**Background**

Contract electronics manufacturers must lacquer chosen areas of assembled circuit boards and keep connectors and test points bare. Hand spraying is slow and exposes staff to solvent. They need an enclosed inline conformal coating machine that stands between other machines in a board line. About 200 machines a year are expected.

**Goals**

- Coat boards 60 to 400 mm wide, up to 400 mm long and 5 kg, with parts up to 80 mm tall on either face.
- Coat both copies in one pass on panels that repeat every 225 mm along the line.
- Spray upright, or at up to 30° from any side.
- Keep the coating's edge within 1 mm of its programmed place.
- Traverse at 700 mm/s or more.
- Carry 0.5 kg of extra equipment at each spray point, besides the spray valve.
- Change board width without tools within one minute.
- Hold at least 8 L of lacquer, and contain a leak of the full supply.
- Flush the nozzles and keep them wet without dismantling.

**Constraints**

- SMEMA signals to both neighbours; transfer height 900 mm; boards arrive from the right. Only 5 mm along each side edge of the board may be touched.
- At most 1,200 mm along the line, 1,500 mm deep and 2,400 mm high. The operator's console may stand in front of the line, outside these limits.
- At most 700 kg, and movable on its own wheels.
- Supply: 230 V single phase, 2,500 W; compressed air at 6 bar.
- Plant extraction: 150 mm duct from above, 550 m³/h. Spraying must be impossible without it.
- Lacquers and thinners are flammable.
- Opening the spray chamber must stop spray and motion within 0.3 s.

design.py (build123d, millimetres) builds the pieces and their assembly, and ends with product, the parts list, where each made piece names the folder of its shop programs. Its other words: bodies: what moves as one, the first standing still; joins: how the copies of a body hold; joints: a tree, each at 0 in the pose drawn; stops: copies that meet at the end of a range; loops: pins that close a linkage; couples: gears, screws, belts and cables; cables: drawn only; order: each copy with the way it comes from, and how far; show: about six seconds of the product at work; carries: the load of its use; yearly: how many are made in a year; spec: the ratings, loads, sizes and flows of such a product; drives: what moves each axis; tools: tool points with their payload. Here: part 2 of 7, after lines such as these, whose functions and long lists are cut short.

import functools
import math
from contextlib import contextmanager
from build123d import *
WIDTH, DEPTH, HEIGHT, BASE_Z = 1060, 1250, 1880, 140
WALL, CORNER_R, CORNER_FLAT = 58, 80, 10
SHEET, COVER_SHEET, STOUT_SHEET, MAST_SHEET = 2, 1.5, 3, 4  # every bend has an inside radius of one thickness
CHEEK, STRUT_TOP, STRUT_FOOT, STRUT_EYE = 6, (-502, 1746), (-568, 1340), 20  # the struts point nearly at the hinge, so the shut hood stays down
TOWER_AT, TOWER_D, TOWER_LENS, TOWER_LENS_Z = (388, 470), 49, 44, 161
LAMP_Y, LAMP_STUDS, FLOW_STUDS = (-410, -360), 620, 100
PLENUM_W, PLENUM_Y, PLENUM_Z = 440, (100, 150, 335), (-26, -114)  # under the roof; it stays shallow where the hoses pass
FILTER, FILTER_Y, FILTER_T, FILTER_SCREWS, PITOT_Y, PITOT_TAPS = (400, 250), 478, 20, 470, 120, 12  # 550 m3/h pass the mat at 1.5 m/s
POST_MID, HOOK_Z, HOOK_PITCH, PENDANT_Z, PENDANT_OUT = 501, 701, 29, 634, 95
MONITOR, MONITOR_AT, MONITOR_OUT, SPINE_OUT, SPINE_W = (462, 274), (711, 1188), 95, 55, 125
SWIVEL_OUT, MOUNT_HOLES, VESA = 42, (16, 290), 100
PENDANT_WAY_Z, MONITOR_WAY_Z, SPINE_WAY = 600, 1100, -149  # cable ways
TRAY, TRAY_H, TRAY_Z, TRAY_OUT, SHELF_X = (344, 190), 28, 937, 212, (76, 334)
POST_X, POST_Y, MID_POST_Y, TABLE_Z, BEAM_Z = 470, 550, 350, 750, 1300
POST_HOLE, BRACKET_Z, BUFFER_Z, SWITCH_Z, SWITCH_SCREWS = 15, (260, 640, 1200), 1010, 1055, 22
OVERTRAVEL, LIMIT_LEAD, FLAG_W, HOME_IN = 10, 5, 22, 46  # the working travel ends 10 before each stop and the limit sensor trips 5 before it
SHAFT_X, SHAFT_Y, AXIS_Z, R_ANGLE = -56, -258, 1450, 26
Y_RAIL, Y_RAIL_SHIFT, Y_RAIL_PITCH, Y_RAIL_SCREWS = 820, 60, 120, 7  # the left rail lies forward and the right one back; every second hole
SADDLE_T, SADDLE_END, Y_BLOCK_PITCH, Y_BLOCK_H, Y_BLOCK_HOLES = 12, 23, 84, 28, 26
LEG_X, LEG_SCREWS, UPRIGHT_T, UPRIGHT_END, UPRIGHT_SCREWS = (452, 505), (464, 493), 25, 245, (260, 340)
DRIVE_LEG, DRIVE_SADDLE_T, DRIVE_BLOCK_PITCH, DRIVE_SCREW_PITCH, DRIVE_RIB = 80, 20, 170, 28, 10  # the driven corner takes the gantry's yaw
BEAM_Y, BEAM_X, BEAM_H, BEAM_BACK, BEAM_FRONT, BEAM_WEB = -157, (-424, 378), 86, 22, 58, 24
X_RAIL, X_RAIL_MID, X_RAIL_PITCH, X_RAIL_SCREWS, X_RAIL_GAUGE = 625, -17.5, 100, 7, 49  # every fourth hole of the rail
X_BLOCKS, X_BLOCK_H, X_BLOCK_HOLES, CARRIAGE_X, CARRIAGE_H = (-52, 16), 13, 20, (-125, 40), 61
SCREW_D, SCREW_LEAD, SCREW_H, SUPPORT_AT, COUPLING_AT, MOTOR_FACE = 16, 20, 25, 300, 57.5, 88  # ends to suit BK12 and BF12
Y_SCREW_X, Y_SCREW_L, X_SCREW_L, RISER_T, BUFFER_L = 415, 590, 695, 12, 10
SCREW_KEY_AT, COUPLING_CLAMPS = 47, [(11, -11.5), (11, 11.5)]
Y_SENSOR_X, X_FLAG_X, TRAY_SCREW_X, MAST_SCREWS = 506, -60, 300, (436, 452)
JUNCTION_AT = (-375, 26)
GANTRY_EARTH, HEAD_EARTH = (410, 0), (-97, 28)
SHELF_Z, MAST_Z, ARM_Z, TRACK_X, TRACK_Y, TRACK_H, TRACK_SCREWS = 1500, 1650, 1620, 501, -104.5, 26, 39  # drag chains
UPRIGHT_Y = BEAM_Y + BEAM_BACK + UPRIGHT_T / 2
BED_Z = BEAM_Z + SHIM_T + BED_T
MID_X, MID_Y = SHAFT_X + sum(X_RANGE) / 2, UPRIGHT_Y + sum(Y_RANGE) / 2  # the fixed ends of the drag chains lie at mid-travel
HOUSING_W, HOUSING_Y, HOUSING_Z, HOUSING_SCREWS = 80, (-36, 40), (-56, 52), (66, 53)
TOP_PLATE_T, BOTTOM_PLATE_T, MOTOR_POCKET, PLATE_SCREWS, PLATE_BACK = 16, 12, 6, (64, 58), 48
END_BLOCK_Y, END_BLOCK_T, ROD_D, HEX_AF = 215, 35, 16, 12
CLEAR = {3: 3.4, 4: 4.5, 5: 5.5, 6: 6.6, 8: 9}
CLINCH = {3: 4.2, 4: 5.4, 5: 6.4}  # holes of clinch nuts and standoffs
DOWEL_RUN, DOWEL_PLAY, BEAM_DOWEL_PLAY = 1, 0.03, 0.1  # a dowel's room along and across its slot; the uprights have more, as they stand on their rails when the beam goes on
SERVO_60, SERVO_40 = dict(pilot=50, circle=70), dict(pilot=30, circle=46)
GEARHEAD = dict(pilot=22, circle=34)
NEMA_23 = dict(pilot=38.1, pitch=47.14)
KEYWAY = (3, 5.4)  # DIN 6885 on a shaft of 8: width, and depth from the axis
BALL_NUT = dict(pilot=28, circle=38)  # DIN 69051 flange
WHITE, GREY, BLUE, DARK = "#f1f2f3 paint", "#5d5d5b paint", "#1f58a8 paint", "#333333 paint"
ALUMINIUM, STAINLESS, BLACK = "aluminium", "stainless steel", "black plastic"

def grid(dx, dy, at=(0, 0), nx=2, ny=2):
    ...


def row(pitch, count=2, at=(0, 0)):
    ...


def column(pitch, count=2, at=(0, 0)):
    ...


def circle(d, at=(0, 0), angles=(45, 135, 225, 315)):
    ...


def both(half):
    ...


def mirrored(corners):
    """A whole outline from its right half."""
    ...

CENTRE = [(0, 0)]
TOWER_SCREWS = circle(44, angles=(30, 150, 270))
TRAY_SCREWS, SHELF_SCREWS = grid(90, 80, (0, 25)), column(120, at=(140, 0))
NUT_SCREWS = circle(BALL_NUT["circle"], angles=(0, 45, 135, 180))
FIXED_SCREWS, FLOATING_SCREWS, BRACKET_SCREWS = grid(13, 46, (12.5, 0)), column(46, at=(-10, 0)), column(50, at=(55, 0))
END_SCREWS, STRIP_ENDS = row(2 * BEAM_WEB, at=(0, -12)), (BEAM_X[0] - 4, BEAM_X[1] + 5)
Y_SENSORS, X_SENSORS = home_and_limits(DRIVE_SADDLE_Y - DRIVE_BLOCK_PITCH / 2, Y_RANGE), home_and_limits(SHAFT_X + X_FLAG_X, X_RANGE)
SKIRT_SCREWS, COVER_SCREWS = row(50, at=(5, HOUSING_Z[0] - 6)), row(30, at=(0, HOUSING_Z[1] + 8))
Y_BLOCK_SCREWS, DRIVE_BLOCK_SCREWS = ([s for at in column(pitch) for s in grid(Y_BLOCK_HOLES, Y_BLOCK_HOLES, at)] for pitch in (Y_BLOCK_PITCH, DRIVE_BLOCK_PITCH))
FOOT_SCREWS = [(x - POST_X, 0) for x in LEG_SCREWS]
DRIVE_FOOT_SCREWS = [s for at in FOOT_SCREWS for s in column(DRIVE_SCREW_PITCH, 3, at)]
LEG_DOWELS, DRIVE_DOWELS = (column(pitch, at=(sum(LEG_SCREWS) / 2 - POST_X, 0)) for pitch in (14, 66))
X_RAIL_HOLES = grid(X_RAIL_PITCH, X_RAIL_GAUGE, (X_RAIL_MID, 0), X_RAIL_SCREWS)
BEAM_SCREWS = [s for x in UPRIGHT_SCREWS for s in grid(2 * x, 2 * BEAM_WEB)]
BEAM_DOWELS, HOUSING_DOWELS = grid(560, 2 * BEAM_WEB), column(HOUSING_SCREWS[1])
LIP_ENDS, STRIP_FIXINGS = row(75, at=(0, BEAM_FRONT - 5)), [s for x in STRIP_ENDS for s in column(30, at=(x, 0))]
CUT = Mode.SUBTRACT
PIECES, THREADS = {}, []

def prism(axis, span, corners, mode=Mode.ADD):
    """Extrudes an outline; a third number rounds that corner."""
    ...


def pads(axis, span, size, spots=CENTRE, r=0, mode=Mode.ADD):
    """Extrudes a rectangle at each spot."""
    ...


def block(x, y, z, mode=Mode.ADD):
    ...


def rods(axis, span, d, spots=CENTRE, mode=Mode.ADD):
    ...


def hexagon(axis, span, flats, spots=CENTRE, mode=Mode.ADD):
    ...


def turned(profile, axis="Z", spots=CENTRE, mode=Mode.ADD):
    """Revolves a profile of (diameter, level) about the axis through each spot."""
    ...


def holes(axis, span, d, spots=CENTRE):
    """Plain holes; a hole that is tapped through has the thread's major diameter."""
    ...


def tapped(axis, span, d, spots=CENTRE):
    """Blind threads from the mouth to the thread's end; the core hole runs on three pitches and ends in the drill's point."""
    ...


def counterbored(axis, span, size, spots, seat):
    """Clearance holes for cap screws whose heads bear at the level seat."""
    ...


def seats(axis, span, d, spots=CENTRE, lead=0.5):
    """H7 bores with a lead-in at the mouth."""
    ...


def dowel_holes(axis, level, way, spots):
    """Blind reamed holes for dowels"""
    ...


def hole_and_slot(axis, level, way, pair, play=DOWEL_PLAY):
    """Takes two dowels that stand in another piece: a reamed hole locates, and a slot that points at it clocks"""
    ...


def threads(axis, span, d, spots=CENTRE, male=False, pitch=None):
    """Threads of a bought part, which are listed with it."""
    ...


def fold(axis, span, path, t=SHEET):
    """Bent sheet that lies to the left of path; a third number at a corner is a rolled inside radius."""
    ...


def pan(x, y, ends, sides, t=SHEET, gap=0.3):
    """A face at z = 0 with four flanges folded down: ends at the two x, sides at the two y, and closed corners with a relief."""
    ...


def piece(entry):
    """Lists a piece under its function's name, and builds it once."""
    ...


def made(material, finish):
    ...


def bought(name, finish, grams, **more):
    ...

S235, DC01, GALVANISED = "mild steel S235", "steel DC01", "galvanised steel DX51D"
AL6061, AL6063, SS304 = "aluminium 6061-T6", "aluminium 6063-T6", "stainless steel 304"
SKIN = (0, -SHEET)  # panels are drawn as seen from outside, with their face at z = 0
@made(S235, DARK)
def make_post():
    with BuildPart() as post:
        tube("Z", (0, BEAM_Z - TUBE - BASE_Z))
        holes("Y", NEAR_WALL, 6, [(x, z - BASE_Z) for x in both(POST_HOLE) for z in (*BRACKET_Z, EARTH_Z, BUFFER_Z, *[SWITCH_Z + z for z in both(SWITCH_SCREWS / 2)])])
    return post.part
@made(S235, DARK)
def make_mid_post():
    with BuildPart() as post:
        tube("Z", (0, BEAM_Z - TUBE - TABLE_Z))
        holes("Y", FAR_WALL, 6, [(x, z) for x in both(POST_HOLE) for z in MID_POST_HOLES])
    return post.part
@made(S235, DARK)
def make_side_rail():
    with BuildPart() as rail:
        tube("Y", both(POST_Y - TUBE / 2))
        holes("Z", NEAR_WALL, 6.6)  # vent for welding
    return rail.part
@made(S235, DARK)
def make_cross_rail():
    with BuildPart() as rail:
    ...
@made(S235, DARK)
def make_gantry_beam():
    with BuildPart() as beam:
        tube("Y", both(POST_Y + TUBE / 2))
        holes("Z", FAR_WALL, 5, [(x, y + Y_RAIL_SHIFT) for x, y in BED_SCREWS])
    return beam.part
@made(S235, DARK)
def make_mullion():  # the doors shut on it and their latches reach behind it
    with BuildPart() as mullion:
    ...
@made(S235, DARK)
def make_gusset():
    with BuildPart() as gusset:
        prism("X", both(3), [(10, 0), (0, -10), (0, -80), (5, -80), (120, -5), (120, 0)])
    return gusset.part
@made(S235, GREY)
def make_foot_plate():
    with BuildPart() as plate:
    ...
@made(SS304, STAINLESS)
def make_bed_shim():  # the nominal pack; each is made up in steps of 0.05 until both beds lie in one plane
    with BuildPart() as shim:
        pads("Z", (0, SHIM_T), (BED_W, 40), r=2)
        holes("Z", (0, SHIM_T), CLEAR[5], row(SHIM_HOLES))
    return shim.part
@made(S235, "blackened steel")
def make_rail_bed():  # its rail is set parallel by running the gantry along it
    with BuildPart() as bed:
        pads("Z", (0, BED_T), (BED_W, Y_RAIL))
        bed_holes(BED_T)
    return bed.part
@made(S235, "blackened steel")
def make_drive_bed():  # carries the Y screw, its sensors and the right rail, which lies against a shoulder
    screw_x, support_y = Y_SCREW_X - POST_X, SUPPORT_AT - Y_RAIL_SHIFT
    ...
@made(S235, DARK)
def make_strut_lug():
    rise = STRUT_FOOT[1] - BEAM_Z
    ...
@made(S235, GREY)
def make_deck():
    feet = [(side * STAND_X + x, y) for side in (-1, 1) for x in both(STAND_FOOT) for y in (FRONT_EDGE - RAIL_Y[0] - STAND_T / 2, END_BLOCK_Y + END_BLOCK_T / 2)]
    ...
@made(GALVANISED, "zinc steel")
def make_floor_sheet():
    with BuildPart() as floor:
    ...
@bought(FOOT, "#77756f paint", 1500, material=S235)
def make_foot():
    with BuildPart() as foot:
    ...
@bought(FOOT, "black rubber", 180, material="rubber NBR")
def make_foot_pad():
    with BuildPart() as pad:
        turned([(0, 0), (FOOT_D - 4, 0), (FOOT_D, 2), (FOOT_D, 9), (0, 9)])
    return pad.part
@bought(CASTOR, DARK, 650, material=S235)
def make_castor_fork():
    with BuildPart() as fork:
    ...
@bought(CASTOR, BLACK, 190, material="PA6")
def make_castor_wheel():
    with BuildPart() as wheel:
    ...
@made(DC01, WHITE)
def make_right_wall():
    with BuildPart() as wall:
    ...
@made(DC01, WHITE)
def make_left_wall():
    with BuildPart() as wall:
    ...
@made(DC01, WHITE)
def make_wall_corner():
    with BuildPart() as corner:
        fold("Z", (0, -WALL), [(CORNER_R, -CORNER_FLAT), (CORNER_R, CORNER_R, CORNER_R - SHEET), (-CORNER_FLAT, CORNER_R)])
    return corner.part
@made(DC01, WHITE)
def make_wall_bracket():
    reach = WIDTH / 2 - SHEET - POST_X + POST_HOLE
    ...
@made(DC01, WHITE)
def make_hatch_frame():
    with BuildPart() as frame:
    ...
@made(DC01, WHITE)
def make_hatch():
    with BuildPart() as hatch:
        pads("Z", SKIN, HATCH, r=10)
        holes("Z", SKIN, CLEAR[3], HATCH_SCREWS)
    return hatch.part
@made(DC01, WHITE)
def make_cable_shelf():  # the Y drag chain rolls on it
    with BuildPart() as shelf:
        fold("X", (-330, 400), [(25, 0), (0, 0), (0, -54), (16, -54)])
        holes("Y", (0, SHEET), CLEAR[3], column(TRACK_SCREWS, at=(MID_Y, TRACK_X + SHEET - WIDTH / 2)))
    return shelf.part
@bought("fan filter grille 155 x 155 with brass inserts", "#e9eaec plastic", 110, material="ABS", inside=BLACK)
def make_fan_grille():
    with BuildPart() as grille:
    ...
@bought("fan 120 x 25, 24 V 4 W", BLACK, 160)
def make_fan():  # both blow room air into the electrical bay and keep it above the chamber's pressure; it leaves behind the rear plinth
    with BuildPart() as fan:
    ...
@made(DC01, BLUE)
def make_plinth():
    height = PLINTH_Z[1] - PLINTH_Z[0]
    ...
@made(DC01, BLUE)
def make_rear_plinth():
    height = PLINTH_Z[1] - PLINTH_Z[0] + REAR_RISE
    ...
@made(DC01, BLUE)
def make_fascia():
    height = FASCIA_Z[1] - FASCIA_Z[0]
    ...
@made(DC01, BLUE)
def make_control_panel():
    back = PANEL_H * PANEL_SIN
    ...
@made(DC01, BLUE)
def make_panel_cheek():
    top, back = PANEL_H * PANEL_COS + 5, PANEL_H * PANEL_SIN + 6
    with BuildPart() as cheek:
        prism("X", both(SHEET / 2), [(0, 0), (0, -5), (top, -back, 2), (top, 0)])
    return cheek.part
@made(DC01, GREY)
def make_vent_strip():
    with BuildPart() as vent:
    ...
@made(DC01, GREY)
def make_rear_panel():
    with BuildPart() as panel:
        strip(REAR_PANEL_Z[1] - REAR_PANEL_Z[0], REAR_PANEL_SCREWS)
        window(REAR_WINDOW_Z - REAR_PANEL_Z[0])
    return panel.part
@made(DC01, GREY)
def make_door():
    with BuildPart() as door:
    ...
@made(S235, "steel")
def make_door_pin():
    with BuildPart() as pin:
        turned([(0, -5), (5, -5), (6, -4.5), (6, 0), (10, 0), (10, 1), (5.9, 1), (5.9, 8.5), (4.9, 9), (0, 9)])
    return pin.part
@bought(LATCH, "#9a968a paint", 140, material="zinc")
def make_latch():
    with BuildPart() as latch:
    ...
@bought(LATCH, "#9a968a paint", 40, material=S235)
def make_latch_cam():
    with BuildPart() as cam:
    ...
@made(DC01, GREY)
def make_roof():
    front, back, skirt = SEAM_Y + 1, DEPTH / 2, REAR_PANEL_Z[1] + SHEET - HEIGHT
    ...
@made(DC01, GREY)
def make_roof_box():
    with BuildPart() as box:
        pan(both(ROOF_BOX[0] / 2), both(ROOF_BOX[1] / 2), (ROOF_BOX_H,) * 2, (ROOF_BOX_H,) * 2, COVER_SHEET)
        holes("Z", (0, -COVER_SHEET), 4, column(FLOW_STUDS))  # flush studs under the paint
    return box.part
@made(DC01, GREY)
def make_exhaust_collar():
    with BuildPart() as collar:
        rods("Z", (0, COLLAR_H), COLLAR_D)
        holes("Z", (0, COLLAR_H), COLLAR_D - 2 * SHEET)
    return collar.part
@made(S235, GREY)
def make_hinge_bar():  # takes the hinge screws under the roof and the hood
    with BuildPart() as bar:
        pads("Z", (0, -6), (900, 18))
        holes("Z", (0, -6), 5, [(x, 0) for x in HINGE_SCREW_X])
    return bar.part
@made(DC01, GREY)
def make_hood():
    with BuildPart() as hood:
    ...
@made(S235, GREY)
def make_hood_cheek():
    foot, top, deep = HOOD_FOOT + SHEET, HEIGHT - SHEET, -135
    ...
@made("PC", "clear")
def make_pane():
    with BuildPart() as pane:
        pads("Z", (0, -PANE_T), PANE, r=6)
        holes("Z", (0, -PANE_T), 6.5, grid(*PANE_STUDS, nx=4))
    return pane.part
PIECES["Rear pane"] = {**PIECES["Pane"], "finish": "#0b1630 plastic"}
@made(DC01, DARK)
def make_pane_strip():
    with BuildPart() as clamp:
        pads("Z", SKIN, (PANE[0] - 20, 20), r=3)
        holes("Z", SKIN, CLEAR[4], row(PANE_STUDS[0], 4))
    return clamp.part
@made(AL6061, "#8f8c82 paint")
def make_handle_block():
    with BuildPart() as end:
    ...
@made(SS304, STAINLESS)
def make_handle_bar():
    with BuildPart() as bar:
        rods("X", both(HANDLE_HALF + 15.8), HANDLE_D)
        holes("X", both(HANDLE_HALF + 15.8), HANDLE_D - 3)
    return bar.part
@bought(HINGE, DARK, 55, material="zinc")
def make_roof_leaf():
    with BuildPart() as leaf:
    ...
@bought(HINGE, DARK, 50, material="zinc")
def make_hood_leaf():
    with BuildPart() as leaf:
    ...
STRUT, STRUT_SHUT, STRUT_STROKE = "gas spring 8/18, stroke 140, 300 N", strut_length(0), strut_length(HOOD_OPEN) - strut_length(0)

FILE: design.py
def strut_eye():
    rods("X", both(STRUT_EYE / 2 - 0.05), 18)
    holes("X", both(STRUT_EYE / 2), 8.1)


@bought(STRUT, "black paint", 190, material=S235)
def make_strut_tube():
    with BuildPart() as cylinder:
        turned([(0, 0), (8, 0), (8, -18), (18, -20), (18, -225), (8.1, -225), (8.1, -210), (15, -210), (15, -30), (0, -30)])
        strut_eye()
    return cylinder.part


@bought(STRUT, "blackened steel", 110, material="steel C45")
def make_strut_rod():
    piston = STRUT_SHUT - 210 + STRUT_STROKE
    with BuildPart() as rod:
        turned([(0, 0), (8, 0), (8, piston), (14.9, piston), (14.9, STRUT_SHUT - 30.5), (0, STRUT_SHUT - 30.5)])
        strut_eye()
    return rod.part


@bought("rubber buffer 30 x 20 with M6 stud", "black rubber", 25, material="rubber NR")
def make_hood_buffer():
    with BuildPart() as buffer:
        rods("Z", (0, 20), 30)
        threads("Z", (0, -10), 6, male=True)
    return buffer.part


@bought("coded magnetic safety switch, two channels, range 8 mm, 24 V", "yellow plastic", 40)
def make_hood_switch():
    with BuildPart() as switch:
        pads("Z", (0, 30), (16, 40), r=2)
        counterbored("Z", (30, 0), 6, column(SWITCH_SCREWS), 6)
    return switch.part


@bought("coded magnet for the safety switch, self-adhesive", "yellow plastic", 12)
def make_hood_magnet():
    with BuildPart() as magnet:
        pads("Z", (0, -10), (16, 16), r=2)
    return magnet.part


TOWER = "signal tower 50 mm, three LED tiers, 24 V 3 W, folding foot"


@bought(TOWER, "#c9ced8 plastic", 260)
def make_tower():
    top = TOWER_LENS_Z + 3 * TOWER_LENS
    with BuildPart() as tower:
        turned([(0, 0), (58, 0), (58, 6), (20, 6), (18, 36), (18, 106), (42, 108), (TOWER_D, 118), (TOWER_D, TOWER_LENS_Z), (30, TOWER_LENS_Z), (30, top), (0, top)])
        pads("Y", both(12), (26, 42), [(0, 54)], 10)
        rods("Y", both(15), 12, [(0, 54)])
        for tier in (1, 2, 3):
            rods("Z", (TOWER_LENS_Z + tier * TOWER_LENS - 3, TOWER_LENS_Z + tier * TOWER_LENS), TOWER_D)
        holes("Z", (0, 6), CLEAR[4], TOWER_SCREWS)
    return tower.part


@bought(TOWER, "#b5302f plastic", 25)
def make_red_lens():
    with BuildPart() as lens:
        rods("Z", (0, TOWER_LENS - 3), TOWER_D)
        holes("Z", (0, TOWER_LENS - 3), TOWER_D - 5)
    return lens.part


PIECES["Yellow lens"] = {**PIECES["Red lens"], "finish": "#d6c53c plastic"}
PIECES["Green lens"] = {**PIECES["Red lens"], "finish": "#4c9e58 plastic"}


PLENUM = [(PLENUM_Y[0], -SHEET), (PLENUM_Y[0], PLENUM_Z[0]), (PLENUM_Y[1], PLENUM_Z[0]), (PLENUM_Y[2], PLENUM_Z[1]), (DEPTH / 2 - SHEET, PLENUM_Z[1])]
PITOT_Z, PITOT_SCREWS, PITOT_NIPPLES, PITOT_END = PLENUM_Z[0] + SHEET, row(14), row(PITOT_TAPS, at=(0, 13)), -28


@made(DC01, GREY)
def make_plenum():  # it leads the air from the filter to the roof's port
    with BuildPart() as plenum:
        fold("X", both(PLENUM_W / 2), PLENUM)
        pads("Z", (PLENUM_Z[1], PLENUM_Z[1] + SHEET), FILTER, [(0, FILTER_Y)], 6, CUT)
        holes("Z", (PLENUM_Z[0], PITOT_Z), CLEAR[3], [(x, PITOT_Y) for x, _ in PITOT_SCREWS])
        holes("Y", (PLENUM_Y[0], PLENUM_Y[0] + SHEET), 4.2, [(x, PITOT_Z + z) for x, z in PITOT_NIPPLES])
    return plenum.part


@made(DC01, GREY)
def make_plenum_cheek():
    with BuildPart() as cheek:
        prism("X", both(SHEET / 2), PLENUM + [(DEPTH / 2 - SHEET, -SHEET, CORNER_R - SHEET)])
    return cheek.part


@made(DC01, GREY)
def make_filter_guide():  # it keeps the cassette down against the suction
    with BuildPart() as guide:
        pads("Z", (0, SHEET), (14, FILTER[1] + 20))
    return guide.part


@bought("slide-in overspray filter cassette 438 x 285 x 20, face 400 x 250", "grey plastic", 700)
def make_exhaust_filter():
    back = DEPTH / 2 - FILTER_Y
    with BuildPart() as cassette:
        block(both(PLENUM_W / 2 - 1), (back - 285, back), both(FILTER_T / 2))
        pads("Z", both(FILTER_T / 2), (FILTER[0], 16), column(18, 14), mode=CUT)
        pads("Y", (back, back + 3), (FILTER_SCREWS + 20, FILTER_T + 10), r=4)
        holes("Y", (back, back + 3), CLEAR[4], row(FILTER_SCREWS))
    return cassette.part


@bought("averaging Pitot probe for a 150 mm duct, with two taps for 4 mm tube", STAINLESS, 70)
def make_pitot_probe():  # it lies across the port and feels the speed of the air, so a blind filter opens the switch
    with BuildPart() as probe:
        pads("Z", (0, 21), (24, 16), r=2)
        rods("Y", (0, 115), 8, [(0, 16)])
        holes("Z", (12, 15), 1.5, column(22, 4, (0, 70)))
        rods("Y", (0, PITOT_END), 4, PITOT_NIPPLES)
        holes("Y", (0, PITOT_END), 2.5, PITOT_NIPPLES)
        threads("Z", (0, 8), 3, PITOT_SCREWS)
    return probe.part


@bought("differential pressure switch 20 to 200 Pa with 60 s on-delay and three contacts, 24 V", "grey plastic", 150)
def make_flow_switch():
    with BuildPart() as switch:
        pads("Z", (0, -4), (24, FLOW_STUDS + 16), r=5)
        rods("Z", (0, -48), 72)
        holes("Z", (0, -4), CLEAR[4], column(FLOW_STUDS))
    return switch.part


@bought("sealed LED bar lamp 600 mm, white, 24 V 8 W", "white plastic", 260)
def make_white_lamp():
    with BuildPart() as lamp:
        pads("Z", (0, -4), (LAMP_STUDS + 20, 28), r=4)
        pads("X", both(290), (28, 22), [(0, -11)], 3)
        holes("Z", (0, -4), CLEAR[4], row(LAMP_STUDS))
    return lamp.part


PIECES["Ultraviolet lamp"] = {**PIECES["White lamp"], "bought": "sealed LED bar lamp 600 mm, 365 nm, 24 V 8 W", "finish": "#4a3a78 plastic"}

# ================================================================ controls
BUTTON = "lit push button 16 mm, 24 V"
STOP, STOP_STROKE = "latching emergency stop button 22 mm, 2 NC, with guard", 4
ISOLATOR = "isolator switch 2-pole 230 V 25 A with detent, plate 64 x 64"


@bought(BUTTON, "#b8ae86 paint", 14)
def make_button():
    with BuildPart() as button:
        turned([(0, 0), (20, 0), (20, 1), (18, 2.5), (14, 2.5), (14, 0.5), (0, 0.5)])
        threads("Z", (0, -14), 16, male=True, pitch=1)
        rods("Z", (-14, -30), 14)
    return button.part


@bought(BUTTON, "#5f9548 plastic", 1)
def make_button_cap():
    with BuildPart() as cap:
        rods("Z", (0.5, 3), 13.9)
    return cap.part


@bought(STOP, "#cfc032 plastic", 70)
def make_stop_guard():
    with BuildPart() as guard:
        turned([(0, 0), (70, 0), (76, 34), (68, 34), (62, 4), (24, 4), (24, 16), (12.1, 16), (12.1, 8), (16.1, 8), (16.1, 5 - STOP_STROKE), (0, 5 - STOP_STROKE)])
        prism("X", both(40), [(-20, 35), (-14, 10, 5), (14, 10, 5), (20, 35)], CUT)
        threads("Z", (0, -14), 22, male=True, pitch=1)
        rods("Z", (-14, -42), 20)
    return guard.part


@bought(STOP, "#b5302f plastic", 15)
def make_stop_mushroom():
    with BuildPart() as mushroom:
        turned([(0, 5), (16, 5), (16, 8), (12, 8), (12, 21), (40, 21), (40, 31), (0, 31)])
        fillet(mushroom.edges().filter_by(GeomType.CIRCLE).sort_by(Axis.Z)[-1], 5)
    return mushroom.part


def quarter_turn_socket():  # with the stops of the stem
    turned([(0, 5), (6.1, 5), (6.1, -9.95), (10.1, -9.95), (10.1, -13.05), (0, -13.05)], mode=CUT)
    block((-2, 7.4), (0, 7.4), (-9.95, -13.05), CUT)


def quarter_turn_stem():
    turned([(0, -13), (10, -13), (10, -10), (6, -10), (6, 5.2), (0, 5.2)])
    block((0, 7), (0, 2), (-10, -13))


@bought(ISOLATOR, "#d9c81e plastic", 130)
def make_isolator():
    with BuildPart() as isolator:
        pads("Z", (0, 5), (66, 66), r=4)
        holes("Z", (5, 3), 6, grid(52, 52))
        threads("Z", (0, -14), 22, male=True, pitch=1)
        rods("Z", (-14, -55), 20)
        quarter_turn_socket()
    return isolator.part


@bought(ISOLATOR, "#c01818 plastic", 25)
def make_isolator_knob():
    with BuildPart() as knob:
        quarter_turn_stem()
        turned([(0, 5.2), (58, 5.2), (56, 16), (0, 16)])
        prism("X", both(6), [(-27, 16), (27, 16), (24, 32, 4), (-26, 32, 4)])
    return knob.part


ISOLATOR_ENTRY = (50, 6, -18)


@bought("sealed rear housing IP65 for the isolator, with ring nut, lid and cable gland", "grey plastic", 70, material="PC V0")
def make_isolator_housing():
    x, y, z = ISOLATOR_ENTRY
    with BuildPart() as housing:
        pads("Z", (0, -60), (64, 44), r=4)
        pads("Z", (-5, -58), (60, 40), r=2, mode=CUT)
        hexagon("X", (32, x), 20, [(y, z)])
        holes("X", (29, x), 10, [(y, z)])
        threads("Z", (0, -5), 22, pitch=1)
    return housing.part


def panel_nut(d, flats, pitch=1):
    with BuildPart() as nut:
        hexagon("Z", (0, 4), flats)
        threads("Z", (0, 4), d, pitch=pitch)
    return nut.part


@bought("panel nut M16x1", "steel", 3)
def make_button_nut():
    return panel_nut(16, 19)


@bought("panel nut M22x1", BLACK, 3)
def make_switch_nut():
    return panel_nut(22, 27)


PENDANT, PENDANT_T, SCREEN = "teach pendant, 8 inch, with stop button and key selector, 24 V 10 W", 43, (158, 120)
PENDANT_KEYS = column(14, 7, (-96, 0)) + column(14, 9, (92, 14)) + column(14, 6, (106, 7)) + row(15.4, 9, (0, -75))
PENDANT_STOP, PENDANT_SELECTOR = (58, 97), (-58, 97)


@bought(PENDANT, "#5a5a58 plastic", 1000, material="ABS")
def make_pendant():
    with BuildPart() as case:
        prism("Z", (0, -PENDANT_T), mirrored([(0, -96, 300), (90, -107, 25), (135, -54, 25), (127, 10, 200), (137, 74, 30), (106, 114, 20), (82, 113, 10), (62, 136, 20), (0, 130, 200)]))
        fillet(case.edges().group_by(Axis.Z)[-1], 4)
        pads("Z", (0, -2), SCREEN, mode=CUT)
        pads("Z", (0, -2), (9, 9), PENDANT_KEYS, mode=CUT)
        pads("Z", (-2, -3), (226, 164), mode=CUT)
        block(both(30), (32, 66), (-PENDANT_T, -80))  # hanger
        block(both(10.3), (32, 51), (-67.7, -71.3), CUT)
    return case.part


@bought(PENDANT, "#3f9be8 plastic", 150)
def make_pendant_screen():
    with BuildPart() as screen:
        pads("Z", (-0.5, -2), SCREEN)
    return screen.part


@bought(PENDANT, "white plastic", 30)
def make_pendant_keypad():
    with BuildPart() as keypad:
        pads("Z", (-2, -3), (226, 164))
        pads("Z", (-2, 1), (9, 9), PENDANT_KEYS)
    return keypad.part


@bought(PENDANT, "#e0281e plastic", 15)
def make_pendant_stop():
    with BuildPart() as mushroom:
        turned([(0, 0), (18, 0), (18, 6), (28, 6), (28, 15), (0, 15)])
        fillet(mushroom.edges().filter_by(GeomType.CIRCLE).sort_by(Axis.Z)[-1], 4)
    return mushroom.part


@bought(PENDANT, "chrome", 15)
def make_pendant_selector():
    with BuildPart() as selector:
        turned([(0, 0), (22, 0), (20, 4), (15, 4), (15, 6), (0, 6)])
        pads("Z", (6, 12), (3, 14), r=1)
    return selector.part


@made(S235, GREY)
def make_pendant_hook():
    with BuildPart() as hook:
        fold("X", both(10), [(-16, 27), (-41, 27), (-41, 0), (0, 0)], STOUT_SHEET)
        pads("Z", (0, STOUT_SHEET), (44, 24), r=3)
        holes("Z", (0, STOUT_SHEET), CLEAR[5], row(HOOK_PITCH))
    return hook.part


# ================================================================ console
MOUNT = "monitor wall arm with torque hinge, VESA 100, 15 kg"
ARM_L, SPINE_DROP, SPINE_KNEE, SPINE_R = MONITOR_AT[0] - POST_MID, MONITOR_AT[1] - TRAY_Z, 50, 80


@bought(MOUNT, "#9da0a5 paint", 600, material=AL6061)
def make_arm_rail():
    with BuildPart() as rail:
        pads("Z", (0, 16), (38, 324), r=6)
        counterbored("Z", (16, 0), 5, grid(*MOUNT_HOLES), 6)
        block(both(19), both(45), (16, SWIVEL_OUT - 15))
        for side in (-1, 1):
            prism("Y", (side * 25.05, side * 45), [(-14, 16), (14, 16), (14, SWIVEL_OUT + 14, 13), (-14, SWIVEL_OUT + 14, 13)])
        rods("Y", both(45), 14, [(0, SWIVEL_OUT)])
        rods("Z", (0, -4), 16, [(0, MONITOR_WAY_Z - MONITOR_AT[1])])  # cable bush
        holes("Z", (16, -4), 13, [(0, MONITOR_WAY_Z - MONITOR_AT[1])])
    return rail.part


@bought(MOUNT, "#9da0a5 paint", 650, material=AL6061)
def make_arm():
    face = SPINE_OUT - SHEET - SWIVEL_OUT
    with BuildPart() as arm:
        prism("Y", both(25), [(-15, -15, 15), (ARM_L + 20, -15), (ARM_L + 20, face), (40, face), (30, 15), (-15, 15)])
        holes("Y", both(25), 14.1)
        pads("Z", (face - 4, face), (114, 114), [(ARM_L, 0)], 6)
        holes("Z", (face - 4, face), CLEAR[4], grid(VESA, VESA, (ARM_L, 0)))
    return arm.part


@made(DC01, GREY)
def make_console_spine():
    reach = TRAY_OUT - SPINE_OUT
    with BuildPart() as spine:
        fold("X", both(SPINE_W / 2), [(62, 0), (SPINE_KNEE - SPINE_DROP, 0, SPINE_R), (-SPINE_DROP, SPINE_KNEE), (-SPINE_DROP, reach + 30)])
        holes("Z", SKIN, CLEAR[4], grid(VESA, VESA))
        holes("Z", SKIN, 36, [(0, SPINE_WAY)])
        holes("Y", (-SPINE_DROP, -SPINE_DROP - SHEET), CLEAR[4], [(x, reach - y) for x, y in TRAY_SCREWS])
    return spine.part


@made(DC01, GREY)
def make_spine_cheek():
    shift = SHEET * math.tan(math.radians(22.5))
    knee, foot = SPINE_KNEE - SPINE_DROP - shift, -SPINE_DROP - SHEET
    with BuildPart() as cheek:
        prism("X", both(SHEET / 2), [(-30, -SHEET), (knee, -SHEET, SPINE_R + SHEET), (foot, SPINE_KNEE - shift, 2 * SHEET), (foot, 150), (foot - 12, 150), (foot - 24, 34, 10), (knee - 12, -30, 60), (-60, -30, 10), (-30, -10)])
    return cheek.part


@made(DC01, GREY)
def make_keyboard_tray():  # drawn bottom up
    with BuildPart() as tray:
        pan(both(TRAY[0] / 2), both(TRAY[1] / 2), (TRAY_H,) * 2, (TRAY_H,) * 2)
        holes("Z", SKIN, CLINCH[4], [(-x, y) for x, y in TRAY_SCREWS + SHELF_SCREWS])
    return tray.part


@made(S235, GREY)
def make_mouse_shelf():
    (inner, outer), half, rim, t = SHELF_X, TRAY[1] / 2 - 5, 12, STOUT_SHEET
    with BuildPart() as shelf:
        fold("Y", both(half - 3 * t), [(outer - t, rim), (outer - t, 0), (inner, 0), (inner, -16)], t)
        fold("X", (TRAY[0] / 2 + 4, outer - 3 * t), [(half - t, rim), (half - t, 0), (t - half, 0), (t - half, rim)], t)
        holes("Z", (0, -t), CLEAR[4], SHELF_SCREWS)
    return shelf.part


DISPLAY = "monitor 20 inch, VESA 100, 24 V 20 W"


@bought(DISPLAY, "#777775 plastic", 1700, material="ABS")
def make_monitor():
    back = SPINE_OUT - MONITOR_OUT
    with BuildPart() as monitor:
        pads("Z", (0, -24), MONITOR, r=2)
        pads("Z", (0, -4), (MONITOR[0] - 30, MONITOR[1] - 20), mode=CUT)
        pads("Z", (-24, back), (220, 160), r=15)
        threads("Z", (back, back + 8), 4, grid(VESA, VESA))
    return monitor.part


@bought(DISPLAY, "#3f3f3d plastic", 900)
def make_monitor_panel():
    with BuildPart() as panel:
        pads("Z", (-2, -4), (MONITOR[0] - 30, MONITOR[1] - 20))
    return panel.part


@bought("compact wireless keyboard 334 x 180", "#a4a8b0 plastic", 480, material="ABS")
def make_keyboard():
    with BuildPart() as keyboard:
        pads("Z", (4, 22), (334, 180), r=4)
        rods("Z", (0, 4), 14, grid(310, 156))
        pads("Z", (22, 27), (17, 17), grid(20, 20, (0, 30), 16, 5) + row(20, 4, (-120, -30)) + row(20, 5, (110, -30)))
        pads("Z", (22, 27), (137, 17), [(-10, -30)])
    return keyboard.part


@bought("wireless mouse", "#b01015 plastic", 60, material="ABS")
def make_mouse():
    with BuildPart() as mouse:
        for height, width, length in ((0, 46, 78), (10, 50, 82), (22, 40, 66), (29, 16, 28)):
            with BuildSketch(Plane.XY.offset(height)):
                Ellipse(width / 2, length / 2)
        loft()
        rods("X", both(2.5), 16, [(20, 22)])
    return mouse.part


# ================================================================ motors and reducers; the flange's face is z = 0 and the shaft points to +z
def motor_case(size, length, pilot, spots, hole, flange, shaft, sockets=2):
    spigot = 3 if pilot == SERVO_60["pilot"] else 2.5
    with BuildPart() as case:
        pads("Z", (0, -length), (size, size), r=4)
        for x, y in spots:
            pads("Z", (-flange, -length), (20, 20), [(x + math.copysign(5, x), y + math.copysign(5, y))], 4.9, CUT)  # room for the screws
        holes("Z", (0, -flange), hole, spots)
        turned([(0, 0), (pilot - 0.04, 0), (pilot - 0.04, spigot - 0.5), (pilot - 1, spigot), (0, spigot)])
        holes("Z", (spigot, 8 - length), shaft + 0.1)
        holes("Z", (-10, 22 - length), size / 2 + 1)
        pads("Y", (size / 2, size / 2 + 9), (16, 12), [(0, 9 - length), (0, 25 - length)][:sockets], 2)  # keyed sockets: encoder, power
    return case.part


def motor_rotor(size, length, shaft, reach, key=0):
    """The shaft has a key, or else a flat, toward +y."""
    with BuildPart() as rotor:
        turned([(0, 9 - length), (shaft, 9 - length), (shaft, 22.05 - length), (size / 2, 22.05 - length), (size / 2, -10.05), (shaft, -10.05), (shaft, reach - 0.5), (shaft - 1, reach), (0, reach)])
        if key:
            pads("Y", (0, shaft / 2 + 0.4 * key), (key, 14), [(0, reach - 9)], 0.45 * key)  # DIN 6885
        else:
            block(both(shaft / 2), (shaft / 2 - 0.5, shaft / 2), (reach - 15, reach), CUT)
    return rotor.part


SERVO_60_SCREWS, SERVO_40_SCREWS = circle(SERVO_60["circle"]), circle(SERVO_40["circle"], angles=(45, 225))

STEPPER_SCREWS, GEARHEAD_SCREWS = grid(NEMA_23["pitch"], NEMA_23["pitch"]), circle(GEARHEAD["circle"])
AXIS_SERVO = "AC servo motor 60 mm, 230 V 400 W, 1.27 N m, 3000 rpm, 23-bit absolute encoder"
LIFT_SERVO = "AC servo motor 60 mm, 230 V 200 W, 0.64 N m, 3000 rpm, 23-bit absolute encoder, spring-applied brake 24 V"
SMALL_SERVO = "AC servo motor 40 mm, 230 V 100 W, 0.32 N m, 3000 rpm, 23-bit absolute encoder"
TILT_SERVO = "DC servo motor 40 mm with built-in CANopen drive, 24 V 50 W, 0.16 N m, 3000 rpm, absolute encoder, one M8 socket"
STEPPER = "stepper motor NEMA 23 x 76 with encoder, 24 V 3 A, 1.2 N m running"
AXIS_SERVO_L, LIFT_SERVO_L, SMALL_SERVO_L, TILT_SERVO_L, STEPPER_L, PLANETARY_L, STRAIN_WAVE_L = 110, 85, 68, 74, 76, 60, 36


@bought(AXIS_SERVO, "black paint", 1000)
def make_axis_motor():
    return motor_case(60, AXIS_SERVO_L, SERVO_60["pilot"], SERVO_60_SCREWS, CLEAR[5], 7, 14)


@bought(AXIS_SERVO, "steel", 300)
def make_axis_rotor():
    return motor_rotor(60, AXIS_SERVO_L, 14, 30, key=5)


@bought(LIFT_SERVO, "#6a6a68 paint", 900)
def make_lift_motor():
    return motor_case(60, LIFT_SERVO_L, SERVO_60["pilot"], SERVO_60_SCREWS, CLEAR[5], 7, 11)


@bought(LIFT_SERVO, "steel", 200)
def make_lift_rotor():
    return motor_rotor(60, LIFT_SERVO_L, 11, 30, key=4)


@bought(SMALL_SERVO, "#8a8d92 paint", 340)
def make_small_motor():
    return motor_case(40, SMALL_SERVO_L, SERVO_40["pilot"], SERVO_40_SCREWS, CLEAR[4], 5, 8)


@bought(SMALL_SERVO, "steel", 80)
def make_small_rotor():
    return motor_rotor(40, SMALL_SERVO_L, 8, 25, key=3)


@bought(TILT_SERVO, "#8a8d92 paint", 340)
def make_tilt_motor():  # no mains goes down the shaft beside the fluid
    return motor_case(40, TILT_SERVO_L, SERVO_40["pilot"], SERVO_40_SCREWS, CLEAR[4], 5, 8, sockets=1)


@bought(TILT_SERVO, "steel", 80)
def make_tilt_rotor():
    return motor_rotor(40, TILT_SERVO_L, 8, 25, key=3)


@bought(STEPPER, "black paint", 850)
def make_stepper():
    return motor_case(57, STEPPER_L, NEMA_23["pilot"], STEPPER_SCREWS, 5, 5, 8)


@bought(STEPPER, "steel", 250)
def make_stepper_rotor():
    return motor_rotor(57, STEPPER_L, 8, 21)


PLANETARY, STRAIN_WAVE = "two-stage precision planetary reducer 40 mm, 25:1, 6 N m", "strain wave reducer size 11, 50:1, 3.5 N m, with output bearing"


def reducer_case(length):
    with BuildPart() as case:
        pads("Z", (0, -length), (40, 40), r=2)
        turned([(0, 0), (GEARHEAD["pilot"] - 0.04, 0), (GEARHEAD["pilot"] - 0.04, 1.5), (GEARHEAD["pilot"] - 1, 2), (0, 2)])
        turned([(0, 2), (8.1, 2), (8.1, -2), (26.1, -2), (26.1, -9), (18.1, -9), (18.1, 3 - length), (SERVO_40["pilot"], 3 - length), (SERVO_40["pilot"], -length), (0, -length)], mode=CUT)
        threads("Z", (0, -9), 4, GEARHEAD_SCREWS)
        threads("Z", (-length, 9 - length), 4, SERVO_40_SCREWS)
    return case.part


def reducer_input(length):
    with BuildPart() as hub:
        rods("Z", (-9.1, 4 - length), 18)
        holes("Z", (4 - length, 25.5 - length), 8)
        block(both(KEYWAY[0] / 2), (0, KEYWAY[1]), (4 - length, 25.5 - length), CUT)
    return hub.part


def reducer_output(reach, keyed=False):
    with BuildPart() as shaft:
        turned([(0, -8.95), (26, -8.95), (26, -2.05), (8, -2.05), (8, reach - 0.5), (7, reach), (0, reach)])
        if keyed:
            pads("Y", (0, -5.2), (3, 10), [(0, reach - 5.6)], 1.35)  # DIN 6885
        else:
            block(both(4), (3.5, 4), (4, reach), CUT)
    return shaft.part


@bought(PLANETARY, ALUMINIUM, 320)
def make_planetary_case():
    return reducer_case(PLANETARY_L)


@bought(PLANETARY, "steel", 50)
def make_sun_shaft():
    return reducer_input(PLANETARY_L)


@bought(PLANETARY, "steel", 60)
def make_planet_carrier():
    return reducer_output(30)


@bought(STRAIN_WAVE, ALUMINIUM, 120)
def make_circular_spline():
    return reducer_case(STRAIN_WAVE_L)


@bought(STRAIN_WAVE, "steel", 30)
def make_wave_generator():
    return reducer_input(STRAIN_WAVE_L)


@bought(STRAIN_WAVE, "steel", 35)
def make_flexspline():
    return reducer_output(17, keyed=True)


# ================================================================ guides and ball screws; x runs along them, z = 0 is their seat
def rail_section(width, height, play=0):
    half, groove = width / 2 + play, height - 3.5
    return mirrored([(half, 0), (half, groove - 1.5), (half - 1.5, groove), (half, groove + 1.5), (half, height + play)])


def guide_rail(length, width, height, size, spots, seat):
    with BuildPart() as rail:
        prism("X", both(length / 2), rail_section(width, height))
        counterbored("Z", (height, 0), size, spots, seat)
    return rail.part


def guide_block(size, clear, rail, screw, pitch, depth):
    length, width, height = size
    with BuildPart() as carriage:
        block(both(length / 2 - 7), both(width / 2), (clear, height))
        block(both(length / 2), both(width / 2 - 0.5), (clear, height - 1))  # end caps with wipers
        prism("X", both(length / 2), rail_section(*rail, 0.04), CUT)
        threads("Z", (height, height - depth), screw, grid(pitch, pitch))
    return carriage.part


@bought("linear guide rail HGR15 x 820", "steel", 1190, material="bearing steel 100Cr6")
def make_y_rail():
    return guide_rail(Y_RAIL, 15, 15, 4, row(Y_RAIL_PITCH, Y_RAIL_SCREWS), 9.7)


@bought("linear guide ball carriage HGH15CA", "steel", 180, material="bearing steel 100Cr6")
def make_y_block():
    return guide_block((61.4, 34, Y_BLOCK_H), 4.3, (15, 15), 4, Y_BLOCK_HOLES, 6)


@bought("linear guide rail MGNR12 x 625", "steel", 410, material="bearing steel 100Cr6")
def make_x_rail():
    return guide_rail(X_RAIL, 12, 8, 3, row(X_RAIL_PITCH, X_RAIL_SCREWS), 4.5)


@bought("linear guide ball carriage MGN12H", "steel", 54, material="bearing steel 100Cr6")
def make_x_block():
    return guide_block((45.4, 27, X_BLOCK_H), 3, (12, 8), 3, X_BLOCK_HOLES, 4)


Y_SCREW, X_SCREW = (f"ball screw 16 x 20 C5, thread {length} long, with flanged nut" for length in (Y_SCREW_L, X_SCREW_L))


def ball_screw(length):
    """From the shoulder at the fixed support."""
    with BuildPart() as screw:
        free_end = [(0, 14), (9, 14), (10, 13.5), (10, 11.05), (8, 11.05), (8, 10), (10, 10), (10, 2), (13, 2), (13, 0), (SCREW_D, 0)]
        turned([*[(d, -length - x) for d, x in free_end], (SCREW_D, 0), (12, 0), (12, 28), (10, 28), (10, 53.5), (9, 54), (0, 54)], "X")
        threads("X", (28, 39), 12, male=True, pitch=1)
        screw_key(CUT)
    return screw.part


def screw_key(mode=Mode.ADD):
    pads("Y", (3.2, 6.2), (10, 3), [(SCREW_KEY_AT, 0)], 1.45, mode)


@bought("parallel key DIN 6885 A 3 x 3 x 10", "steel", 0.7, material="steel C45")
def make_screw_key():
    with BuildPart() as key:
        screw_key()
    return key.part


def ball_nut():
    with BuildPart() as nut:
        turned([(0, -10), (48, -10), (48, 0), (BALL_NUT["pilot"] - 0.04, 0), (BALL_NUT["pilot"] - 0.04, 44.5), (BALL_NUT["pilot"] - 1, 45), (0, 45)], "X")
        pads("X", (-10, 0), (50, 10), column(50), mode=CUT)
        holes("X", (-10, 45), SCREW_D + 0.1)
        holes("X", (-10, 0), CLEAR[5], NUT_SCREWS)
    return nut.part


@bought(Y_SCREW, "steel", 900)
def make_y_screw():
    return ball_screw(Y_SCREW_L)


@bought(Y_SCREW, "steel", 230)
def make_y_nut():
    return ball_nut()


@bought(X_SCREW, "steel", 1080)
def make_x_screw():
    return ball_screw(X_SCREW_L)


@bought(X_SCREW, "steel", 230)
def make_x_nut():
    return ball_nut()


def support_block(span, spots):
    prism("X", span, mirrored([(30, 0), (30, 32.5), (17, 32.5), (17, 43)]))
    counterbored("Z", (32.5, 0), 6, spots, 31)


FIXED_SUPPORT = "fixed bearing support BK12 with two angular contact bearings 7001"


@bought(FIXED_SUPPORT, "blackened steel", 370)
def make_fixed_support():
    with BuildPart() as support:
        support_block((0, 25), FIXED_SCREWS)
        turned([(0, 0), (18.1, 0), (18.1, 4), (22.1, 4), (22.1, 21), (18.1, 21), (18.1, 25), (0, 25)], "X", [(0, SCREW_H)], CUT)
    return support.part


@bought(FIXED_SUPPORT, "steel", 35)
def make_fixed_bearing():  # the inner rings with their collars
    with BuildPart() as rings:
        turned([(12, 0), (18, 0), (18, 4.03), (22, 4.03), (22, 20.97), (18, 20.97), (18, 30), (12, 30)], "X")
    return rings.part


@bought("bearing lock nut M12x1", "blackened steel", 14)
def make_lock_nut():
    with BuildPart() as nut:
        hexagon("Z", (0, 8), 19)
        threads("Z", (0, 8), 12, pitch=1)
    return nut.part


@bought("support block BF12 for the free end of a screw", "blackened steel", 280)
def make_floating_support():
    with BuildPart() as support:
        support_block((-20, 0), FLOATING_SCREWS)
        seats("X", (0, -20), 26, [(0, SCREW_H)])
    return support.part


FLOATING_BEARING = "ball bearing 6000-2RS, 10 x 26 x 8"


@bought(FLOATING_BEARING, "steel", 10)
def make_floating_outer_ring():
    with BuildPart() as ring:
        turned([(21, 0), (26, 0), (26, 8), (21, 8), (21, 6), (22.56, 6), (22.56, 2), (21, 2)])
    return ring.part


@bought(FLOATING_BEARING, "steel", 9)
def make_floating_inner_ring():
    with BuildPart() as ring:
        turned([(10, 0), (15, 0), (15, 2.03), (22.5, 2.03), (22.5, 5.97), (15, 5.97), (15, 8), (10, 8)])
    return ring.part


@piece({"bought": "DIN6799 8"})
def make_retaining_clip():
    with BuildPart() as clip:
        turned([(8, 0), (16, 0), (16, 1), (8, 1)])
        block((0, 8), both(3.4), (0, 1), CUT)
    return clip.part


@bought("urethane buffer ring 28 x 19 x 10", BLACK, 6, material="TPU")
def make_end_buffer():
    with BuildPart() as buffer:
        turned([(19, 0), (28, 0), (28, BUFFER_L), (19, BUFFER_L)], "X")
    return buffer.part


def coupling(d, length, bores, set_screws=True):
    """Two hubs with a disc pack between them; a set screw in each hub points to +y."""
    half = length / 2
    turned([(0, -half), (d, -half), (d, -2), (d - 6, -2), (d - 6, 2), (d, 2), (d, half), (0, half)])
    for side, bore in zip((-1, 1), bores):
        holes("Z", (0, side * half), bore)
        if set_screws:
            threads("Y", (d / 2, bore / 2 - 1), 4, [(0, side * (half - 6))])


@bought("disc coupling 32 x 35 with slit clamp hubs, bores 10 and 14 with keyways DIN 6885, 6 N m", ALUMINIUM, 65)
def make_servo_coupling():
    with BuildPart() as part:
        coupling(32, 35, (10, 14), set_screws=False)
        for side, key, depth in ((-1, 3, 6.4), (1, 5, 9.3)):
            block(both(0.6), (0, 16), (side * 5, side * 18), CUT)
            block(both(16), (0, 16), (side * 5, side * 6), CUT)
            block(both(key / 2), (-depth, 0), (0, side * 18), CUT)
        counterbored("X", (16, 0), 4, COUPLING_CLAMPS, 4)
        threads("X", (-0.6, -13), 4, COUPLING_CLAMPS)
    return part.part


@bought("disc coupling 25 x 30, bores 8 and 8, 2 N m", ALUMINIUM, 35)
def make_width_coupling():
    with BuildPart() as part:
        coupling(25, 30, (8, 8))
    return part.part


@bought("disc coupling 25 x 30, bores hexagon 12 and 8, 2 N m", ALUMINIUM, 33)
def make_transport_coupling():
    with BuildPart() as part:
        coupling(25, 30, (HEX_AF, 8))
        hexagon("Z", (0, -15), HEX_AF + 0.06, mode=CUT)
    return part.part


@bought("inductive sensor 8 x 8 x 24, range 2.5 mm, NPN, 24 V", BLACK, 15)
def make_axis_sensor():
    with BuildPart() as sensor:
        pads("Z", (0, 8), (24, 8), r=1)
        counterbored("Z", (8, 0), 3, CENTRE, 5)
    return sensor.part


# ================================================================ gantry
LEG_INNER, LEG_OUTER = (x - POST_X for x in LEG_X)
Y_FLAG_AT = (-DRIVE_BLOCK_PITCH / 2, 6)


def saddle_plate(thick, pitch, block_screws, size, screws, pins):
    block((LEG_INNER, LEG_OUTER), both(pitch / 2 + SADDLE_END), (0, thick))
    counterbored("Z", (thick, 0), 4, block_screws, 7)
    counterbored("Z", (0, thick), size, screws, size + 0.5)
    hole_and_slot("Z", thick, -1, pins)


@made(AL6061, ALUMINIUM)
def make_saddle():
    with BuildPart() as saddle:
        saddle_plate(SADDLE_T, Y_BLOCK_PITCH, Y_BLOCK_SCREWS, 6, FOOT_SCREWS, LEG_DOWELS)
    return saddle.part


@made(AL6061, ALUMINIUM)
def make_drive_saddle():
    with BuildPart() as saddle:
        saddle_plate(DRIVE_SADDLE_T, DRIVE_BLOCK_PITCH, DRIVE_BLOCK_SCREWS, 8, DRIVE_FOOT_SCREWS, DRIVE_DOWELS)
        tapped("X", (LEG_OUTER, LEG_OUTER - 7), 3, row(10, at=Y_FLAG_AT))
    return saddle.part


SADDLE_Z = BED_Z + Y_BLOCK_H
Y_NUT_AT = (Y_SCREW_X - POST_X, BED_Z + RISER_T + SCREW_H - AXIS_Z)


def upright(foot, deep, underside, size, screws, pins):
    """The right upright, from the rail's middle at the height of the beam's."""
    end, top, front = UPRIGHT_END - POST_X, BEAM_H / 2, -UPRIGHT_T / 2
    prism("Y", (front, front + deep), [(LEG_INNER, foot), (LEG_OUTER, foot), (LEG_OUTER, top, 10), (end, top, 3), (end, -top, 3), *underside])
    counterbored("Y", (-front, front), 6, [(x - POST_X, z) for x in UPRIGHT_SCREWS for z in both(BEAM_WEB)], 7.5)
    tapped("Z", (foot, foot + 2 * size), size, [(x, y + front + deep / 2) for x, y in screws])
    dowel_holes("Z", foot, 1, [(x, y + front + deep / 2) for x, y in pins])
    hole_and_slot("Y", front, 1, [(x - POST_X, z) for x, z in BEAM_DOWELS if x > 0], BEAM_DOWEL_PLAY)
    tapped("Z", (top, top - 10), 4, [(TRAY_SCREW_X - POST_X, 0)])


@made(AL6061, ALUMINIUM)
def make_left_upright():
    with BuildPart() as plate:
        upright(SADDLE_Z + SADDLE_T - AXIS_Z, UPRIGHT_T, [(LEG_INNER, -BEAM_H / 2, 9)], 6, FOOT_SCREWS, LEG_DOWELS)
        mirror(about=Plane.YZ, mode=Mode.REPLACE)
    return plate.part


@made(AL6061, ALUMINIUM)
def make_drive_upright():  # a deep leg and a ribbed arm hold the beam square; a lobe beside the saddle takes the Y nut
    (x, z), foot, top, front, end = Y_NUT_AT, SADDLE_Z + DRIVE_SADDLE_T - AXIS_Z, BEAM_H / 2, -UPRIGHT_T / 2, UPRIGHT_END - POST_X
    behind, rib = (-front, front + DRIVE_LEG), top - DRIVE_RIB
    with BuildPart() as plate:
        upright(foot, DRIVE_LEG, [(x - 26, -top, 9), (x - 26, z - 22, 6), (x + 26, z - 22, 6), (x + 26, foot, 9)], 8, DRIVE_FOOT_SCREWS, DRIVE_DOWELS)
        prism("Y", behind, [(end, -top), (LEG_INNER, -top, 12), (LEG_INNER, z - 22), (end, z - 22)], CUT)
        prism("Y", behind, [(end, rib), (LEG_INNER, rib, 12), (LEG_INNER, -rib, 12), (end, -rib)], CUT)
        seats("Y", (front, -front), BALL_NUT["pilot"], [Y_NUT_AT])
        tapped("Y", (front, front + 11), 5, [(x + u, z + v) for u, v in NUT_SCREWS])
        tapped("Z", (top, top - 10), 4, [(u - POST_X, 0) for u in MAST_SCREWS])
        tapped("Z", (top, top - 12), 6, [(GANTRY_EARTH[0] - POST_X, 0)])
    return plate.part


@made(AL6061, ALUMINIUM)
def make_motor_bracket():
    wall = MOTOR_FACE - 15
    with BuildPart() as bracket:
        block((0, MOTOR_FACE), both(35), (-RISER_T, 0))
        block((wall, MOTOR_FACE), both(35), (0, SCREW_H + 33))
        holes("Z", (0, -RISER_T), CLEAR[6], FIXED_SCREWS + BRACKET_SCREWS)
        seats("X", (MOTOR_FACE, MOTOR_FACE - 4), SERVO_60["pilot"], [(0, SCREW_H)])
        holes("X", (MOTOR_FACE, wall), 36, [(0, SCREW_H)])
        holes("X", (MOTOR_FACE, wall), 5, circle(SERVO_60["circle"], (0, SCREW_H), (45, 135)))
        tapped("X", (MOTOR_FACE, MOTOR_FACE - 10), 5, circle(SERVO_60["circle"], (0, SCREW_H), (225, 315)))
    return bracket.part


@made(AL6061, ALUMINIUM)
def make_support_riser():
    with BuildPart() as riser:
        block((-20, 0), both(33), (-RISER_T, 0))
        holes("Z", (0, -RISER_T), CLEAR[6], FLOATING_SCREWS)
    return riser.part


@made(AL6063, ALUMINIUM)
def make_x_beam():
    """An extrusion with a hollow back; z = 0 is the seat of the rails and +z the front."""
    half = BEAM_H / 2
    with BuildPart() as beam:
        prism("X", BEAM_X, mirrored([(half, -BEAM_BACK, 1), (half, BEAM_FRONT, 2), (32, BEAM_FRONT, 1), (32, BEAM_FRONT - 10, 1), (half - 4, BEAM_FRONT - 10, 1), (half - 4, 0, 1)]))
        pads("X", BEAM_X, (34, 14), [(0, -BEAM_BACK / 2)], 2, CUT)
        pads("X", BEAM_X, (8, 14), row(70, at=(0, -BEAM_BACK / 2)), 2, CUT)
        tapped("Z", (0, -7), 3, X_RAIL_HOLES)
        tapped("Z", (0, -11), 6, [(SUPPORT_AT + x, y) for x, y in FIXED_SCREWS] + [(SUPPORT_AT - X_SCREW_L + x, y) for x, y in FLOATING_SCREWS])
        tapped("Z", (-BEAM_BACK, 12 - BEAM_BACK), 6, BEAM_SCREWS)
        dowel_holes("Z", -BEAM_BACK, 1, BEAM_DOWELS)
        tapped("X", (BEAM_X[0], BEAM_X[0] + 9), 5, END_SCREWS)
        tapped("X", (BEAM_X[1], BEAM_X[1] - 11), 5, END_SCREWS)
        tapped("X", (BEAM_X[1], BEAM_X[1] - 11), 4, LIP_ENDS)
        tapped("Y", (-half, 6 - half), 3, [(x, BEAM_FRONT - 6) for x in X_SENSORS])
        holes("Z", (BEAM_FRONT, BEAM_FRONT - 10), 3.4, column(71, at=(BEAM_X[0] + 7, 0)))
    return beam.part


def beam_end(thick):
    half = BEAM_H / 2
    block(both(thick / 2), both(half), (-BEAM_BACK, BEAM_FRONT))
    block(both(thick / 2), both(21.2), (BEAM_FRONT - SHEET, BEAM_FRONT), CUT)
    holes("X", both(thick / 2), CLEAR[5], END_SCREWS)
    tapped("Z", (BEAM_FRONT - SHEET, BEAM_FRONT - 9), 3, column(30))


@made(AL6061, ALUMINIUM)
def make_end_plate():
    with BuildPart() as plate:
        beam_end(8)
    return plate.part


@made(AL6061, ALUMINIUM)
def make_motor_plate():
    with BuildPart() as plate:
        beam_end(10)
        seats("X", (5, 1.4), SERVO_60["pilot"], [(0, SCREW_H)])
        holes("X", both(5), 34, [(0, SCREW_H)])
        holes("X", both(5), 5, circle(SERVO_60["circle"], (0, SCREW_H)))
        holes("X", both(5), CLEAR[4], LIP_ENDS)
    return plate.part


@made("aluminium 5052-H32", ALUMINIUM)
def make_cover_strip():
    with BuildPart() as cover:
        block((BEAM_X[0] - 8, BEAM_X[1] + 10), both(21), SKIN)
        holes("Z", SKIN, CLEAR[3], STRIP_FIXINGS)
    return cover.part


X_BLOCK_SCREWS = [s for x in X_BLOCKS for y in both(X_RAIL_GAUGE / 2) for s in grid(X_BLOCK_HOLES, X_BLOCK_HOLES, (x, y))]
CARRIAGE_SEAT = X_BLOCK_H + 9


@made(AL6061, ALUMINIUM)
def make_x_carriage():  # its two ribs reach out past the cover strip
    end = CARRIAGE_X[0]
    with BuildPart() as carriage:
        prism("X", CARRIAGE_X, mirrored([(10, 8), (10, X_BLOCK_H), (38, X_BLOCK_H), (38, CARRIAGE_SEAT), (31, CARRIAGE_SEAT), (31, CARRIAGE_H), (22, CARRIAGE_H), (22, 46)]))
        seats("X", (end, end + 46), BALL_NUT["pilot"], [(0, SCREW_H)])
        holes("X", CARRIAGE_X, 18, [(0, SCREW_H)])
        tapped("X", (end, end + 11), 5, [(y, SCREW_H + z) for y, z in NUT_SCREWS])
        counterbored("Z", (46, X_BLOCK_H), 3, X_BLOCK_SCREWS, CARRIAGE_SEAT)
        tapped("Z", (CARRIAGE_H, CARRIAGE_H - 11), 5, grid(*HOUSING_SCREWS))
        dowel_holes("Z", CARRIAGE_H, -1, HOUSING_DOWELS)
    return carriage.part


def sensor_flag(reach):
    """It passes 1 mm from the sensors."""
    with BuildPart() as flag:
        pads("Z", (0, SHEET), (FLAG_W, reach + 6), [(0, reach / 2 - 3)], 1)
        holes("Z", (0, SHEET), CLEAR[3], row(10))
    return flag.part


@made(GALVANISED, "zinc steel")
def make_y_flag():
    return sensor_flag(25)


@made(GALVANISED, "zinc steel")
def make_x_flag():
    return sensor_flag(10)


@made(DC01, DARK)
def make_cable_tray():  # the X drag chain rolls in it
    with BuildPart() as tray:
        fold("X", (-420, 400), [(-12.5, 16), (-12.5, 0), (50, 0), (50, 16)], COVER_SHEET)
        holes("Z", (0, COVER_SHEET), CLEAR[4], row(2 * TRAY_SCREW_X))
        holes("Z", (0, COVER_SHEET), CLINCH[3], row(60, at=JUNCTION_AT))
        holes("Z", (0, COVER_SHEET), CLEAR[3], column(TRACK_SCREWS, at=(MID_X, TRACK_Y - UPRIGHT_Y)))
    return tray.part


@bought("sensor junction box, 4 x M8, 24 V", "#85888e plastic", 90)
def make_junction_box():
    with BuildPart() as box:
        prism("Y", (-30, 12), [(-40, 0), (40, 0), (40, 20), (15, 38), (-25, 38), (-40, 20)])
        counterbored("Z", (38, 0), 3, row(60), 5)
    return box.part


@made(S235, DARK)
def make_cable_mast():  # holds the moving end of the Y drag chain
    top, web = MAST_Z - AXIS_Z - BEAM_H / 2, -2
    with BuildPart() as mast:
        fold("Y", both(20), [(MAST_SCREWS[0] - POST_X - 10, 0), (web, 0), (web, top), (55, top)], MAST_SHEET)
        holes("Z", (0, MAST_SHEET), CLEAR[4], [(x - POST_X, 0) for x in MAST_SCREWS])
        holes("Z", (top, top + MAST_SHEET), CLEAR[3], row(TRACK_SCREWS, at=(TRACK_X - POST_X, 0)))
    return mast.part


@made(S235, DARK)
def make_cable_arm():  # holds the moving end of the X drag chain
    top, reach = ARM_Z + MAST_SHEET - AXIS_Z - COVER_SCREWS[0][1], TRACK_Y - SHAFT_Y - HOUSING_Y[1] - COVER_SHEET
    with BuildPart() as arm:
        fold("X", both(22), [(reach + 28, top), (0, top), (0, -8)], MAST_SHEET)
        holes("Y", (0, MAST_SHEET), CLEAR[4], row(30))
        holes("Z", (top, top - MAST_SHEET), CLEAR[3], column(TRACK_SCREWS, at=(0, reach)))
    return arm.part


@bought("end bracket with strain relief for a drag chain 32 x 20", BLACK, 18, material="PA6")
def make_chain_bracket():
    with BuildPart() as bracket:
        pads("Z", (0, TRACK_H), (30, 46), r=1)
        pads("X", both(15), (32, 20), [(0, TRACK_H / 2)], 1, CUT)
        threads("Z", (0, 9), 3, column(TRACK_SCREWS))
    return bracket.part


# ================================================================ head
TOP_Z, BOTTOM_Z = HOUSING_Z[1] + TOP_PLATE_T, HOUSING_Z[0] - BOTTOM_PLATE_T
RING_SCREWS, PULLEY_SCREWS = circle(64, angles=(30, 150, 210, 330)), circle(36)
